**Kick-off: union elbow for 1 inch chemical lines**

Builders of wet benches need to turn a line of ultrapure water or process chemical through 90° straight off a valve, inside a crowded cabinet. We will offer them a union elbow: tube on one end, and a direct connection to a valve or to another of these elbows on the other. We expect to sell 10,000 a year. It is a premium product, where purity comes before cost.

**Must fit**
- Tube 25.4 mm outside, 22.2 mm inside, flared hot on site for the port below.
- Valve port: male 1-7/16-12 UN thread. A 25.8 mm nose stands 8.5 mm beyond the thread's end face and closes, at 60° from the axis, to a 23.2 mm flat tip round a 22.3 mm bore. The room round the nose is 29.6 mm across and 20 mm deep. A nut may run 22 mm back from the end face.

**Targets**
- 0.7 MPa at room temperature, 1.05 MPa proof. Liquid up to 120 °C, at a lower pressure that we must be able to state.
- Acids (HF, HCl, sulphuric), ammonia, peroxide. No metal or rubber in the liquid.
- Each joint holds twice the pressure's thrust.
- 40 l/min of water with less than 5 kPa lost.
- Centre to tube nut's end: 80 mm at most. Two elbows coupled directly: 110 mm between centres at most. Nothing over 52 mm across a leg. Mass under 200 g.
- The outlet can be aimed in any direction before it is tightened.
- Fitters wear gloves and carry no torque wrench. At most 5 N·m, and both joints must tell them when they are tight.
- Both joints can be retightened after the first hot run.

**Maker**
A fluoropolymer moulding shop. It has no plastics welding line, and assembly is by hand.

# The design

## What the pressure asks of each joint

The pressure acts over about the tube's outside diameter: 0.7 MPa × π × 12.7² = 355 N. Twice that is 710 N, and proof pressure gives 532 N. I aim for about 700 N of clamping in a finished joint, so that the seal stays loaded at proof.

Fluoropolymers creep, above all when hot. The clamping must therefore come from parts that spring, and the nut must have travel left for later.

## Turning the corner

The wetted piece is one PFA moulding, which resists all the listed liquids and needs no gasket. Its bore is the first choice. A curved core can't be drawn out through a straight leg of the same bore, and both legs must be straight to carry their joints. So two straight cores meet at a mitre. They taper at least 0.5°, from 22.3 mm at the seats to 21.3 mm at the corner.

The price is a sharp turn. At 40 l/min the speed is 667 cm³/s over 3.57 cm², or 1.9 m/s. With a loss factor of 1.3, that costs 1.3 × ½ × 1000 × 1.9² = 2.3 kPa.

The wall at the corner is 15.2 − 10.7 = 4.5 mm. Hoop stress at proof is 1.05 × 10.7 / 4.5 = 2.5 MPa, and higher locally at the sharp inner edge.

## Choices that set the layout

| Question | Chosen | Alternative, and why it loses |
|---|---|---|
| Outlet | Stub shaped like a flared tube end, with its own nut | A second tube port: two tube nuts end to end put the centres at least 2 × 70.35 = 141 mm apart, against 110 allowed |
| Aiming | Nut that turns freely on the stub | A thread moulded in the elbow: the elbow points wherever it happens to come tight |
| Holding that nut | Split ring behind a collar | A nut snapped over a collar with the same 1 mm bearing: its hole must stretch 1 / 14.8 = 6.8%, and what snaps on can pull off |
| Pressing the flare | Separate ring between nut and tube | The nut directly: it would rub round on the soft flare while pressing it with 700 N |
| Telling when tight | Sprung pips that click | A hard stop at the tight position: no travel is left once the joint has crept |
| Nut outside | Ribs on a smaller body | Plain cylinders 46.8 mm across: about 16 cm³ more, or 35 g, which breaks the 200 g limit |

## The tube port

The port repeats the valve's nose and thread, so one flaring tool serves both. The nose's wall is 1.75 mm near the tip and 2.3 mm at the root. A clamping force of 700 N puts 700 / 132 mm² = 5.3 MPa along its thinnest part. The straight part of the cone covers 76 mm² seen along the axis, so the seal carries about 9 MPa.

The grip ring is ECTFE, which is more than twice as stiff as PFA. Its 60° cone presses the flare's step onto the nose. Both ends are alike, so it can't be fitted the wrong way round. Three nibs snap into a shallow track and keep it in the loose nut, yet let the nut turn.

The nut moves 0.6 mm from first touch of the seal to tight. I estimate that the parts spring that far at 700 N; this has to be tested.

## A click in place of a wrench

A thin PVDF ring sits on the flange behind the thread, held against turning by two keys. It carries two pips. The nut's teeth pass outside the ring and press each pip 0.4 mm inward, over a flat on the body that leaves 0.86 mm under the span. The squeeze hardly grows as the nut goes further on.

The teeth reach the pips 0.35 mm after first touch, at roughly 700 × 0.35 / 0.6 = 410 N. That already exceeds the 355 N thrust. Eighteen teeth click every 20°, or 0.12 mm of travel, and the joint is tight at the second click. After that 0.8 mm remains until a step in the nut lands on the end of the thread.

## The stub and its nut

The socket copies the flare. It is 0.1 mm a side tight on the nose, and its seat has the nose's cone and flat tip, so no crevice opens to the bore.

The nut must go on over the stub's mouth, because the other end is the elbow. Its 31.8 mm hole passes the 31.6 mm collar. Pushed back to the bend, it bares the bed where the split ring goes. Once the nut slides forward, its bore surrounds the ring with about 0.13 mm a side. The ring would have to open 1 mm a side to climb the collar, so it can't escape under load.

The wall under the ring's bed is about 1.95 mm: 700 / 169 mm² = 4.1 MPa in tension. It lies on the dry side of the seat. On a like port the nut engages 19.25 / 2.117 = 9.1 turns.

## Six pieces, all moulded

At 10,000 a year, moulding suits every piece. Cutting the threads, ribs and teeth one by one would cost far more labour. Nothing is bought in except resin; the customer supplies the tube.

| Piece | Material | Process and what it asks |
|---|---|---|
| Body | PFA | Injection moulded in two halves parted through both axes, with two side cores. Nose and socket are formed wholly by the cores, so no parting line crosses a seal. The gate is milled off its pad |
| Tube nut | PFA | Injection moulded on an unscrewing core. Ribs and teeth are drafted along the pull; the 0.25 mm track strips off |
| Captive nut | PFA | Injection moulded on an unscrewing core |
| Grip ring | ECTFE | Injection moulded, parted at mid-length through the nibs, so the pressing cones have no flash |
| Click gauge | PVDF | Injection moulded, gated at a key, away from the sprung spans |
| Retaining ring | ECTFE | Injection moulded with its split open, gated opposite it |

## Putting it together by hand

1. Trim, inspect, wash and dry the pieces.
2. Slide the captive nut over the collar, thread outward, back to the bend.
3. Spread the retaining ring over the collar into its bed.
4. Push the click gauge over the thread until its keys drop into their notches.
5. Snap the grip ring into the tube nut and screw the nut on.

## Check against the brief

- **Tube and port:** met. Nose, thread and socket follow the given sizes. On a valve the stub goes 13.75 mm into the 20 mm deep room, and its nut runs 20.45 mm back from the end face, of 22 mm allowed.
- **0.7 MPa, 1.05 MPa proof:** to be tested for leaks. The worst hoop stress in a wetted wall is near the nose's tip, 1.05 × 11.15 / 1.75 = 6.7 MPa, even without help from the flare round it.
- **120 °C and its pressure:** to be tested. PFA softens with heat, and I can't state the hot rating yet.
- **No metal or rubber in the liquid:** met; only the PFA body is wetted. PVDF resists strong alkali poorly, and a cracked retaining ring would let the line part under pressure. The retaining ring and grip ring are therefore ECTFE, which withstands alkali too; before release both must be tested at 120 °C. The click gauge is PVDF, so a joint that weeps ammonia needs its gauge inspected.
- **710 N on each joint:** to be tested. The highest bearing stress is between retaining ring and collar, 710 / 67 mm² = 11 MPa.
- **Pressure loss:** met by estimate, 2.3 kPa of the 5 kPa allowed.
- **Size:** met. 70.35 mm to the tube nut's end (limit 80), 96.75 mm between coupled centres (limit 110), 46.8 mm across the nuts (limit 52).
- **Mass:** met as drawn, 175 g against 200 g; the sleeves described below still have to be added in.
- **Aiming:** met. The captive nut turns freely and slides 24.8 mm.
- **5 N·m:** to be tested. Friction of 0.1 gives about 1.65 N·m in the thread and 1 N·m at the ring. Whether gloved hands can turn the nuts that hard must be tried too, with the sleeves on.
- **Telling when tight:** to be tested on the tube joint and between two elbows, where the captive nut's twelve teeth click only every 30°. Missed on a valve whose port has no click gauge. Before release, both nuts therefore need a grip sleeve that slips with a click at a set torque below 5 N·m, on any port, in place of the gauge. The catch that slips has to be designed and its torque found by test, and the sleeves must keep within 52 mm and the 25 g left. They aren't in the model yet: it still has the click gauge.
- **Retightening:** met on the tube joint with the gauge, which leaves 0.8 mm. With the sleeves it has to be tested: on slick threads the nut goes further before they slip, and once it has landed they click without pressing the seal any harder. The stub joint is the weaker one: with the nut tight, its collar stands only 0.25 mm off the port's end face, plus whatever nut, ring and collar give, so its margin has to be tested. If it falls short, the captive nut's shoulder must be made thinner and the socket's seat moved outward by as much.

Three more weak spots remain. The click measures travel, not force, so a thin flare clicks at a lower load. And a fitter who runs a new tube joint to its stop loads the nose to about 700 × 1.4 / 0.6 = 1,630 N, or 12 MPa, which would set it permanently. Either can end in a leak of hot acid. The sleeves go by torque and have to be tested against both: at a friction of 0.1, 1,630 N takes about 2.65 × 1,630 / 700 = 6.2 N·m, but slicker threads need less. A scratched nose means a new body, so the port needs a cap until the tube goes on; that cap has still to be drawn.

design.py (build123d, millimetres) builds the pieces and their assembly, and ends with product, the parts list, where each made piece names the folder of its shop programs. Its other words: bodies: what moves as one, the first standing still; joins: how the copies of a body hold; joints: a tree, each at 0 in the pose drawn; flexible: thin and springy; stops: copies that meet at the end of a range; order: each copy with the way it comes from, and how far; show: about six seconds of the product at work; stands: false if it is held, hung or bolted down; mounted: what a wall, door or bench holds; comes_out: pulls right out; bends: pressed aside as the other moves; part_of: the larger machine; yearly: how many are made in a year; spec: the ratings, loads, sizes and flows of such a product; aside: pushed off its place meanwhile.

FILE: design.py
"""PFA union elbow adapter: a flare port for 1 inch tube, and a stub with a captive nut."""

from math import radians, sin, sqrt, tan

from build123d import *


DRAFT = 0.6
SLOPE = tan(radians(DRAFT))
PLAY = 0.2
SNAP_PLAY = 0.3  # round what drops into a groove or notch
ROOT_R = 0.3  # in loaded inside corners

# Inch PFA tube 1 x 7/8 and its flare
TUBE_R = 25.4 / 2
FLARE_WALL = 1.5  # flaring thins the tube's 1.6 wall
SEAL_ANGLE = 60  # of all sealing cones, from the axis: so blunt that the nose is loaded along its wall
CONE_SLOPE = tan(radians(SEAL_ANGLE))
NIP = 0.6  # a nut's travel from the seal's first touch to made up: nose and nut spring so far at 700 N

# Thread 1-7/16-12 UN of 1 inch flare fittings, on the port and in both nuts
THREAD_R = 36.51 / 2
PITCH = 25.4 / 12
LEAD_IN = 0.5

# Body: places are measured from the crossing of the two axes
ELBOW_R = 30.4 / 2
CROTCH_R = 2
BORE_R, BORE_DRAFT = 22.3 / 2, 0.5  # at the seats
PAD_R, PAD_REACH, PAD_TOP = 5.6, 5.2, 15.5
FIELD_R, FIELD_DEPTH = 4.8, 0.2
GATE_PAD_X, GATE_PAD_TOP, GATE_PAD_L, GATE_PAD_W = 1, 16.5, 8, 4
FLANGE_R, FLANGE_T, FLANGE_FACE = 40.5 / 2, 2.2, 24.5
THREAD_START, THREAD_END = 27.3, 47  # the end face stops the tube nut, or the collar of a like stub
POCKET_R, NOSE_ROOT = 14.8, 26.5  # annular room that takes the flare's tip and cores out the thread
NOSE_R, NOSE_TIP, TIP_R = 25.8 / 2, 55.5, 11.6  # the sealing cone runs out in a flat tip
STUB_R, STUB_END = 28.6 / 2, 63.5
MOUTH_R, MOUTH_DEPTH = 13.2, 3.5
SOCKET_R = NOSE_R - 0.1  # tight on the mating nose, as a second seal
SEAM_AT, SEAM_R = 54, 0.3
GROOVE_R, RAMP_L = 29.6 / 2, 1  # the retaining ring's bed lies on the dry side of the seat
COLLAR_R, COLLAR_START, COLLAR_END = 31.6 / 2, 47, 49.5

# Click gauge
GAUGE_R, GAUGE_T = 38.8 / 2, 1.8
GAUGE_BORE_R = 36.6 / 2
PIP_R, PIP_H, PIP_W = 20, 0.5, 2
PIP_RISE, PIP_FALL = 45, 60  # the flank that the teeth climb in tightening, and the one that they drop off
SPAN_L = 12  # the sprung span under each pip bridges a flat on the body
KEY_W, KEY_DEPTH, KEY_LEAD = 3, 0.5, 0.4
TEETH_BORE_R = GAUGE_R + PLAY  # the teeth of both nuts pass over the ring and press the pips inward
TOOTH_DRAFT = 2
CLICK = 0.25  # how far the teeth reach past the pips' tops when a nut is made up
TAKE_UP = 0.8  # the tube nut's travel from there to its stop, for retightening

# Tube nut: lengths from the face that carries the teeth
NUT_L, NUT_R, NUT_EDGE = 40.8, 20.6, 1.5
BAND_L, BAND_R = 18.5, 22.4
BAND_RIBS, BAND_RIB_R, BAND_RIB_W = 6, 23.4, 12
BOSS_L, BOSS_R = 2.5, 19.2
STOP_R = 15.8  # bore of the step that lands on the end of the body's thread
NUT_TEETH, NUT_TOOTH_H, NUT_TOOTH_W, NUT_TOOTH_R = 18, 3, 2.2, 21.9
HOLE_R, RECESS_R = TUBE_R + PLAY, 16  # tube hole, and the recess round it that cores out the boss
SEAT_R = 30.2 / 2  # centres the grip ring
TRACK_R, TRACK_W, TRACK_FLANK = 30.7 / 2, 1.4, 0.5  # the groove in which the grip ring's nibs run

# Grip ring, alike at both ends
GRIP_R, GRIP_L = 15, 9
GRIP_EDGE_R, GRIP_CONE_R = 25.5 / 2, 14.2  # where its pressing cones begin and end
GRIP_LAND, GRIP_BITE = 1.5, 0.1  # the land is this much tighter than the tube, a side
NIBS, NIB_R, NIB_H = 3, 1, 0.3

# Captive nut: lengths from the face that carries the teeth
CAPTIVE_L, CAPTIVE_R, CAPTIVE_EDGE = 28.5, 21.2, 0.8
CAPTIVE_THREAD_L = 19.5
CAPTIVE_BORE_R, CAPTIVE_HOLE_R, CAPTIVE_SHOULDER = 34.2 / 2, 31.8 / 2, 3.5
CAPTIVE_RIBS, RIB_R, RIB_W = 8, 22.5, 2.2
LUG_L, LUG_R, LUG_W = 20.5, 23, 7.5
CREST_R, CREST_W = BAND_RIB_R, 2
CAPTIVE_TEETH, CAPTIVE_TOOTH_H, CAPTIVE_TOOTH_W, CAPTIVE_TOOTH_R = 12, 1.2, 1.7, 21

# Retaining ring
RETAINER_R, RETAINER_L, RETAINER_GAP, RETAINER_LEAD = 33.9 / 2, 3, 1.5, 1.6

# Places in the assembly
AXIS_Z = BAND_RIB_R
TEETH_AT = FLANGE_FACE + GAUGE_T + PIP_H - CLICK  # the tips of either nut's teeth, made up on a port
NUT_FACE = TEETH_AT + NUT_TOOTH_H
NUT_THREAD_L = THREAD_END + TAKE_UP - NUT_FACE
GRIP_FACE = NOSE_TIP - (GRIP_CONE_R - TIP_R) / CONE_SLOPE + FLARE_WALL / sin(radians(SEAL_ANGLE)) - NIP
CAPTIVE_BACK, CAPTIVE_TURN = 21, -32
CAPTIVE_FACE = CAPTIVE_BACK + CAPTIVE_L
CAPTIVE_TRAVEL = COLLAR_START - RETAINER_L - CAPTIVE_BACK - CAPTIVE_SHOULDER
# Pushed back to the blend in the inner corner, the captive nut bares the retaining ring's bed
CAPTIVE_RETREAT = CAPTIVE_BACK - ELBOW_R - CROTCH_R + sqrt(CROTCH_R**2 - (ELBOW_R + CROTCH_R - CAPTIVE_HOLE_R)**2)
# A like port made up on the stub, its gauge clicking: where its axes cross, and where its nose bears
MATE_AT = CAPTIVE_FACE + CAPTIVE_TRAVEL + CAPTIVE_TOOTH_H + TEETH_AT
SOCKET_FLOOR = MATE_AT - NOSE_TIP + NIP

# A leg's half section is drawn as (place, radius), a nut's or ring's as (radius, height)
PORT_PLANE = Plane.XY
STUB_PLANE = Plane(origin=(0, 0, 0), x_dir=(0, -1, 0), z_dir=(0, 0, -1))


def corners(section, *points):
    return [section.vertices().sort_by_distance(point)[0] for point in points]


def make_passage():
    """The wetted room: two drafted bores that meet in a ball, and the stub's socket."""
    seat, step = SOCKET_FLOOR + (SOCKET_R - TIP_R) / CONE_SLOPE, STUB_END - MOUTH_DEPTH
    corner_r = BORE_R - NOSE_TIP * tan(radians(BORE_DRAFT))
    with BuildPart() as passage:
        with BuildSketch(PORT_PLANE):
            Polygon((0, 0), (NOSE_TIP, 0), (NOSE_TIP, BORE_R), (0, corner_r), align=None)
        revolve(axis=Axis.X)
        # The socket's seat has the cone and flat tip of a 1 inch flare nose, so no crevice stays in the bore
        with BuildSketch(STUB_PLANE) as section:
            Polygon((0, 0), (STUB_END, 0), (STUB_END, MOUTH_R + MOUTH_DEPTH * SLOPE), (step + LEAD_IN, MOUTH_R),
                    (step, SOCKET_R + (step - seat) * SLOPE), (seat, SOCKET_R), (SOCKET_FLOOR, TIP_R),
                    (SOCKET_FLOOR, BORE_R), (0, corner_r), align=None)
            fillet(corners(section, (seat, SOCKET_R)), 2 * ROOT_R)
        revolve(axis=Axis.Y)
        Sphere(corner_r, arc_size3=90, rotation=(0, 0, 90), align=None)
    return passage.part


def make_body():
    flange_back, cone_start = FLANGE_FACE - FLANGE_T, NOSE_TIP - (NOSE_R - TIP_R) / CONE_SLOPE
    groove_start = COLLAR_START - RETAINER_L + RETAINER_LEAD - SNAP_PLAY
    flat = sqrt(THREAD_R**2 - (SPAN_L / 2)**2)
    with BuildPart() as body:
        # Port leg: nose for 1 inch flared tube, annular room, 1-7/16-12 thread, flange
        with BuildSketch(PORT_PLANE) as section:
            Polygon((0, 0), (NOSE_TIP, 0), (NOSE_TIP, TIP_R), (cone_start, NOSE_R),
                    (NOSE_ROOT, NOSE_R + (cone_start - NOSE_ROOT) * SLOPE),
                    (NOSE_ROOT, POCKET_R), (THREAD_END, POCKET_R + (THREAD_END - NOSE_ROOT) * SLOPE),
                    (THREAD_END, THREAD_R - PITCH / 2), (THREAD_END - PITCH / 2, THREAD_R), (FLANGE_FACE, THREAD_R),
                    (FLANGE_FACE, FLANGE_R), (flange_back, FLANGE_R), (flange_back - PLAY, ELBOW_R),
                    (0, ELBOW_R), align=None)
            fillet(corners(section, (cone_start, NOSE_R), (NOSE_ROOT, NOSE_R), (NOSE_ROOT, POCKET_R),
                           (flange_back, ELBOW_R)), 2 * ROOT_R)
        revolve(axis=Axis.X)
        # Stub leg: skirt with its seam, collar that the retaining ring pulls on, the ring's bed
        with BuildSketch(STUB_PLANE) as section:
            Polygon((0, 0), (STUB_END, 0), (STUB_END, STUB_R), (COLLAR_END, STUB_R), (COLLAR_END, COLLAR_R),
                    (COLLAR_START, COLLAR_R), (COLLAR_START, GROOVE_R), (groove_start, GROOVE_R),
                    (groove_start - RAMP_L, ELBOW_R), (0, ELBOW_R), align=None)
            fillet(corners(section, (COLLAR_END, STUB_R), (COLLAR_END, COLLAR_R), (COLLAR_START, GROOVE_R)), ROOT_R)
            fillet(corners(section, (groove_start, GROOVE_R)), RAMP_L)
            with Locations((SEAM_AT, STUB_R)):
                Circle(SEAM_R, mode=Mode.SUBTRACT)
        revolve(axis=Axis.Y)
        # Outer bend
        Sphere(ELBOW_R, arc_size3=90, rotation=(0, 0, 90), align=None)
        # Marking pads with a round field
        with BuildPart(mode=Mode.PRIVATE) as pad:
            with BuildSketch(Plane.XY.offset(PAD_TOP)):
                Polygon((0, 0), (0, -PAD_REACH), (PAD_REACH, 0), align=None)
                offset(amount=PAD_R)
            extrude(amount=BORE_R - PAD_TOP, taper=-5)
            with BuildSketch(Plane.XY.offset(PAD_TOP)):
                Circle(FIELD_R)
            extrude(amount=-FIELD_DEPTH, taper=20, mode=Mode.SUBTRACT)
        add(pad.part)
        mirror(pad.part, Plane.XY)
        # Blend in the inner corner
        fillet(body.edges().filter_by(GeomType.ELLIPSE).sort_by_distance((ELBOW_R, -ELBOW_R, 0))[0], CROTCH_R)
        # Gate pad on the parting line
        with BuildSketch():
            with Locations((GATE_PAD_X, GATE_PAD_TOP)):
                Rectangle(GATE_PAD_L, GATE_PAD_TOP - TUBE_R, align=(Align.CENTER, Align.MAX))
        extrude(amount=GATE_PAD_W / 2, both=True, taper=2)
        add(make_passage(), mode=Mode.SUBTRACT)
        # Notches for the gauge's keys
        with Locations((FLANGE_FACE, 0, THREAD_R), (FLANGE_FACE, 0, -THREAD_R)):
            Box(GAUGE_T + SNAP_PLAY, KEY_W + SNAP_PLAY, 2 * (KEY_DEPTH + PLAY),
                align=(Align.MIN, Align.CENTER, Align.CENTER), mode=Mode.SUBTRACT)
        # Drafted flats that let the gauge's spans spring inward
        with BuildSketch(Plane.YZ.offset(FLANGE_FACE)):
            with PolarLocations(0, 2):
                Polygon((flat, SPAN_L / 2), (flat + PLAY, 0), (flat, -SPAN_L / 2),
                        (FLANGE_R, -SPAN_L / 2), (FLANGE_R, SPAN_L / 2), align=None)
        extrude(amount=THREAD_START - FLANGE_FACE, mode=Mode.SUBTRACT)
    return body.part


def ribs(count, radius, width, length, edge, turn=0):
    """Drafted grip ribs round a nut, with their far ends rounded."""
    with BuildPart() as ring:
        with BuildSketch(Plane.XZ) as section:
            Polygon((THREAD_R + 1, 0), (radius, 0), (radius - length * SLOPE, length), (THREAD_R + 1, length), align=None)
            fillet(corners(section, (radius, length)), edge)
        revolve()
        with BuildSketch():
            with PolarLocations(radius, count, turn):
                Rectangle(2 * (radius - THREAD_R), width)
        extrude(amount=length, taper=DRAFT, mode=Mode.INTERSECT)
    return ring.part


def teeth(count, radius, width, height):
    """The teeth under a nut's face, which work a port's click gauge."""
    root_r = TEETH_BORE_R - height * tan(radians(TOOTH_DRAFT))
    with BuildPart() as ring:
        with BuildSketch(Plane.YX):
            with PolarLocations(root_r, count, 90):
                Rectangle(radius - root_r, width, align=(Align.MIN, Align.CENTER))
        extrude(amount=height, taper=TOOTH_DRAFT)
    return ring.part


def make_tube_nut():
    shoulder = GRIP_FACE + GRIP_L - NUT_FACE
    track, boss = shoulder - GRIP_L / 2, NUT_L - BOSS_L
    lip_r = HOLE_R + PLAY / 2
    with BuildPart() as nut:
        # Outside: band, smooth end, boss. Inside: tube hole, the grip ring's shoulder, seat and track, stop, 1-7/16-12 thread
        with BuildSketch(Plane.XZ) as section:
            Polygon((THREAD_R + LEAD_IN, 0), (BAND_R, 0), (BAND_R - BAND_L * SLOPE, BAND_L - PLAY),
                    (BAND_R - 1, BAND_L), (NUT_R, BAND_L),
                    (NUT_R - (boss - BAND_L) * SLOPE, boss - BOSS_L), (BOSS_R, boss), (BOSS_R - PLAY, NUT_L),
                    (RECESS_R + LEAD_IN, NUT_L), (RECESS_R, boss), (HOLE_R, boss),
                    (lip_r, shoulder - (GRIP_CONE_R - lip_r) / CONE_SLOPE), (GRIP_CONE_R, shoulder),
                    (SEAT_R, shoulder), (SEAT_R + (shoulder - track) * SLOPE, track + TRACK_W / 2 + TRACK_FLANK),
                    (TRACK_R, track + TRACK_W / 2), (TRACK_R, track - TRACK_W / 2),
                    (SEAT_R, track - TRACK_W / 2 - TRACK_FLANK),
                    (STOP_R, NUT_THREAD_L), (THREAD_R, NUT_THREAD_L), (THREAD_R, LEAD_IN), align=None)
            fillet(corners(section, (BOSS_R, NUT_L), (NUT_R, boss - BOSS_L)), NUT_EDGE)
            fillet(corners(section, (GRIP_R, shoulder), (NUT_R, BAND_L), (RECESS_R, boss)), ROOT_R)
        revolve()
        add(ribs(BAND_RIBS, BAND_RIB_R, BAND_RIB_W, BAND_L, NUT_EDGE))
        add(teeth(NUT_TEETH, NUT_TOOTH_R, NUT_TOOTH_W, NUT_TOOTH_H))
    return nut.part


def make_captive_nut():
    shoulder, run_out = CAPTIVE_L - CAPTIVE_SHOULDER, CAPTIVE_THREAD_L + PITCH / 2
    with BuildPart() as nut:
        # Inside: hole that passes the stub's collar, shoulder, a bore that keeps the retaining ring shut, 1-7/16-12 thread
        with BuildSketch(Plane.XZ) as section:
            Polygon((THREAD_R + LEAD_IN, 0), (CAPTIVE_R, 0), (CAPTIVE_R - CAPTIVE_L * SLOPE, CAPTIVE_L),
                    (CAPTIVE_HOLE_R, CAPTIVE_L), (CAPTIVE_HOLE_R + CAPTIVE_SHOULDER * SLOPE, shoulder),
                    (CAPTIVE_BORE_R - (shoulder - run_out) * SLOPE, shoulder), (CAPTIVE_BORE_R, run_out),
                    (THREAD_R, CAPTIVE_THREAD_L), (THREAD_R, LEAD_IN), align=None)
            fillet(corners(section, (CAPTIVE_R, CAPTIVE_L)), CAPTIVE_EDGE)
            fillet(corners(section, (CAPTIVE_BORE_R, shoulder)), ROOT_R)
        revolve()
        # Long ribs, and between them short spanner lugs with a crest
        add(ribs(CAPTIVE_RIBS, RIB_R, RIB_W, CAPTIVE_L, CAPTIVE_EDGE, turn=180 / CAPTIVE_RIBS))
        add(ribs(CAPTIVE_RIBS, LUG_R, LUG_W, LUG_L, CAPTIVE_EDGE))
        add(ribs(CAPTIVE_RIBS, CREST_R, CREST_W, LUG_L, CAPTIVE_EDGE))
        add(teeth(CAPTIVE_TEETH, CAPTIVE_TOOTH_R, CAPTIVE_TOOTH_W, CAPTIVE_TOOTH_H))
    return nut.part


def make_grip_ring():
    land_r, middle = TUBE_R - GRIP_BITE, GRIP_L / 2
    with BuildPart() as ring:
        # Tapered bores lead 1 inch tube into the gripping land; either cone presses on the flare's step
        with BuildSketch(Plane.XZ) as section:
            Polygon((land_r, 0), (GRIP_R, 0), (GRIP_R - middle * SLOPE, middle), (GRIP_CONE_R, middle),
                    (GRIP_EDGE_R, middle - (GRIP_CONE_R - GRIP_EDGE_R) / CONE_SLOPE), (land_r, GRIP_LAND / 2), align=None)
            fillet(corners(section, (GRIP_R, middle)), ROOT_R)
            mirror(about=Plane.XZ)
        revolve()
        # Nibs that snap into the nut's track and turn in it
        with PolarLocations(GRIP_R + NIB_H - NIB_R, NIBS, 180 / NIBS):
            Sphere(NIB_R)
    return ring.part


def make_click_gauge():
    with BuildPart() as gauge:
        # Ring with two keys
        with BuildSketch():
            Circle(GAUGE_R)
            Circle(GAUGE_BORE_R, mode=Mode.SUBTRACT)
            with PolarLocations(THREAD_R, 2):
                Rectangle(2 * KEY_DEPTH, KEY_W)
        extrude(amount=GAUGE_T)
        key_edges = gauge.edges().filter_by(Axis.Y).group_by(Axis.Z)[0].sort_by_distance((0, 0, 0))[:2]
        chamfer(key_edges, KEY_LEAD)
        # Two pips stand proud of its face and rim
        with BuildSketch():
            with PolarLocations(0, 2), Locations((0, GAUGE_R - PLAY)):
                Rectangle(PIP_W, GAUGE_R - PLAY - GAUGE_BORE_R, align=(Align.CENTER, Align.MAX))
                Trapezoid(PIP_W, PIP_R - GAUGE_R + PLAY, PIP_RISE, PIP_FALL, align=(Align.CENTER, Align.MIN))
        extrude(amount=GAUGE_T + PIP_H)
    return gauge.part


def make_retaining_ring():
    with BuildPart() as ring:
        # Square toward the collar, with a lead-in that spreads it over the collar
        with BuildSketch(Plane.XZ) as section:
            Polygon((GROOVE_R, 0), (RETAINER_R, 0), (RETAINER_R - RETAINER_L * SLOPE, RETAINER_L),
                    (CAPTIVE_HOLE_R, RETAINER_L), (GROOVE_R + RETAINER_L * SLOPE, RETAINER_L - RETAINER_LEAD), align=None)
            fillet(corners(section, (GROOVE_R, 0), (RETAINER_R, RETAINER_L)), ROOT_R)
        revolve()
        with BuildSketch():
            with Locations((-COLLAR_R, 0)):
                Rectangle(COLLAR_R, RETAINER_GAP)
        extrude(amount=RETAINER_L, taper=-2, mode=Mode.SUBTRACT)
    return ring.part


def on_port(x):
    return Location((x, 0, AXIS_Z), (0, 90, 0))


def on_stub(distance, turn=0):
    return Location((0, -distance, AXIS_Z), (-90, 0, turn))


def thread(male, start, end):
    return [{"male": male, "d": 2 * THREAD_R, "pitch": PITCH, "from": start, "to": end}]


PORT_THREAD = thread(True, [THREAD_END, 0, 0], [THREAD_START, 0, 0])
NUT_THREAD = thread(False, [0, 0, 0], [0, 0, NUT_THREAD_L])
CAPTIVE_THREAD = thread(False, [0, 0, 0], [0, 0, CAPTIVE_THREAD_L])
HOME = -360 * TAKE_UP / PITCH  # the nut's step lands on the body
OFF = 360 * NUT_THREAD_L / PITCH  # the nut has left the thread
COUPLING_TURNS = (THREAD_END - TEETH_AT - CAPTIVE_TOOTH_H) / PITCH  # of the captive nut on a like port

if __name__ == "__main__":
    assembly = Compound(children=[
        Location((0, 0, AXIS_Z)) * make_body(),  # Body-1
        on_port(FLANGE_FACE) * make_click_gauge(),  # Click gauge-1
        on_port(NUT_FACE) * make_tube_nut(),  # Tube nut-1
        on_port(GRIP_FACE + GRIP_L / 2) * make_grip_ring(),  # Grip ring-1
        on_stub(CAPTIVE_FACE, CAPTIVE_TURN) * make_captive_nut(),  # Captive nut-1
        on_stub(COLLAR_START) * make_retaining_ring(),  # Retaining ring-1
    ])

product = {
    "name": "PFA union elbow adapter, 1 inch",
    "yearly": 10000,
    "pieces": {
        "Body": {"folder": "body", "material": "PFA", "finish": "#dde3ee plastic", "threads": PORT_THREAD},
        "Click gauge": {"folder": "click_gauge", "material": "PVDF", "finish": "#0a2496 plastic", "flexible": True},
        "Tube nut": {"folder": "tube_nut", "material": "PFA", "finish": "milky white clear", "threads": NUT_THREAD},
        "Grip ring": {"folder": "grip_ring", "material": "ECTFE", "finish": "#2f86cf plastic"},
        "Captive nut": {"folder": "captive_nut", "material": "PFA", "finish": "milky white clear", "threads": CAPTIVE_THREAD},
        "Retaining ring": {"folder": "retaining_ring", "material": "ECTFE", "finish": "milky white clear"},
    },
    "bodies": {
        "elbow": ["Body-1", "Click gauge-1", "Retaining ring-1"],
        "tube nut": ["Tube nut-1"],
        "grip ring": ["Grip ring-1"],
        "captive nut": ["Captive nut-1"],
    },
    "joins": [["Click gauge-1", "Body-1", "snap"], ["Retaining ring-1", "Body-1", "snap"],
              ["Grip ring-1", "Tube nut-1", "snap"]],
    "joints": [
        {"name": "unscrew", "type": "screw", "on": "elbow", "moves": "tube nut", "at": [NUT_FACE, 0, AXIS_Z],
         "axis": [1, 0, 0], "pitch": PITCH, "range": [HOME, OFF], "comes_out": True},
        # The nut turns on the grip ring, which its nibs keep in the loose nut
        {"name": "slip", "type": "hinge", "on": "tube nut", "moves": "grip ring", "at": [GRIP_FACE + GRIP_L, 0, AXIS_Z],
         "axis": [1, 0, 0]},
        # Free on the stub; its last turns run on the thread of the mating port, which isn't drawn
        {"name": "couple", "type": "turn-slide", "on": "elbow", "moves": "captive nut", "at": [0, -CAPTIVE_BACK, AXIS_Z],
         "axis": [0, -1, 0], "range": [-CAPTIVE_RETREAT, CAPTIVE_TRAVEL]},
    ],
    "stops": [
        {"joint": "unscrew", "at": HOME, "between": ["Tube nut-1", "Body-1"]},
        {"joint": "couple.slide", "at": -CAPTIVE_RETREAT, "between": ["Captive nut-1", "Body-1"]},
        {"joint": "couple.slide", "at": CAPTIVE_TRAVEL, "between": ["Captive nut-1", "Retaining ring-1"]},
    ],
    "bends": [["Click gauge-1", "Tube nut-1"]],  # the teeth press the two spans inward, toward the body's flats
    "order": [
        {"put": ["Body-1"]},
        {"put": ["Captive nut-1"], "from": [0, -1, 0], "travel": 50},
        {"put": ["Retaining ring-1"], "from": [0, -1, 0], "travel": 25, "aside": {"Captive nut-1": [0, CAPTIVE_RETREAT, 0]}},
        {"put": ["Click gauge-1"], "from": [1, 0, 0], "travel": 40},
        {"group": "nut and ring", "steps": [
            {"put": ["Tube nut-1"]},
            {"put": ["Grip ring-1"], "from": [-1, 0, 0], "travel": 45}]},
        {"put": ["@nut and ring"], "from": [1, 0, 0], "travel": 35},
    ],
    "show": [
        {"move": {"unscrew": OFF}, "seconds": 2},
        {"move": {"unscrew": 60}, "seconds": 1.5},
        {"move": {"unscrew": 0}, "seconds": 0.8},
        {"move": {"couple.slide": CAPTIVE_TRAVEL - COUPLING_TURNS * PITCH}, "seconds": 0.7},
        {"move": {"couple.slide": CAPTIVE_TRAVEL, "couple.turn": COUPLING_TURNS * 360}, "seconds": 1.5},
    ],
    "stands": False, "mounted": ["Body-1"], "part_of": "chemical line of a wet bench",  # in use the pipework carries it
    "spec": {
        "mates": [["Body-1", "flare nose for 1 inch tube", [NOSE_TIP, 0, AXIS_Z], [1, 0, 0]],
                  ["Body-1", "flare socket 1 inch", [0, -STUB_END, AXIS_Z], [0, -1, 0]],
                  ["Captive nut-1", "1-7/16-12"]],
        "wetted": ["Body-1"], "meets": ["ultrapure water", "HF", "HCl", "H2SO4", "NH4OH", "H2O2"],
        "bar": 7, "range_c": [0, 120], "grams": 175,  # 7 bar holds at room temperature and falls with heat
        "flows": [{"of": "water", "bar": 7, "in": [NOSE_TIP - 1, 0, AXIS_Z], "out": [0, 1 - STUB_END, AXIS_Z], "bore": 21}],
        "loads": [{"in": "Body-1", "bar": 7},
                  # Twice the pressure's thrust, along each axis and spread all round the ring
                  {"on": "Grip ring-1", "newtons": 710, "way": [1, 0, 0], "at": [GRIP_FACE, 0, AXIS_Z]},
                  {"on": "Retaining ring-1", "newtons": 710, "way": [0, -1, 0], "at": [0, RETAINER_L - COLLAR_START, AXIS_Z]}],
    },
}
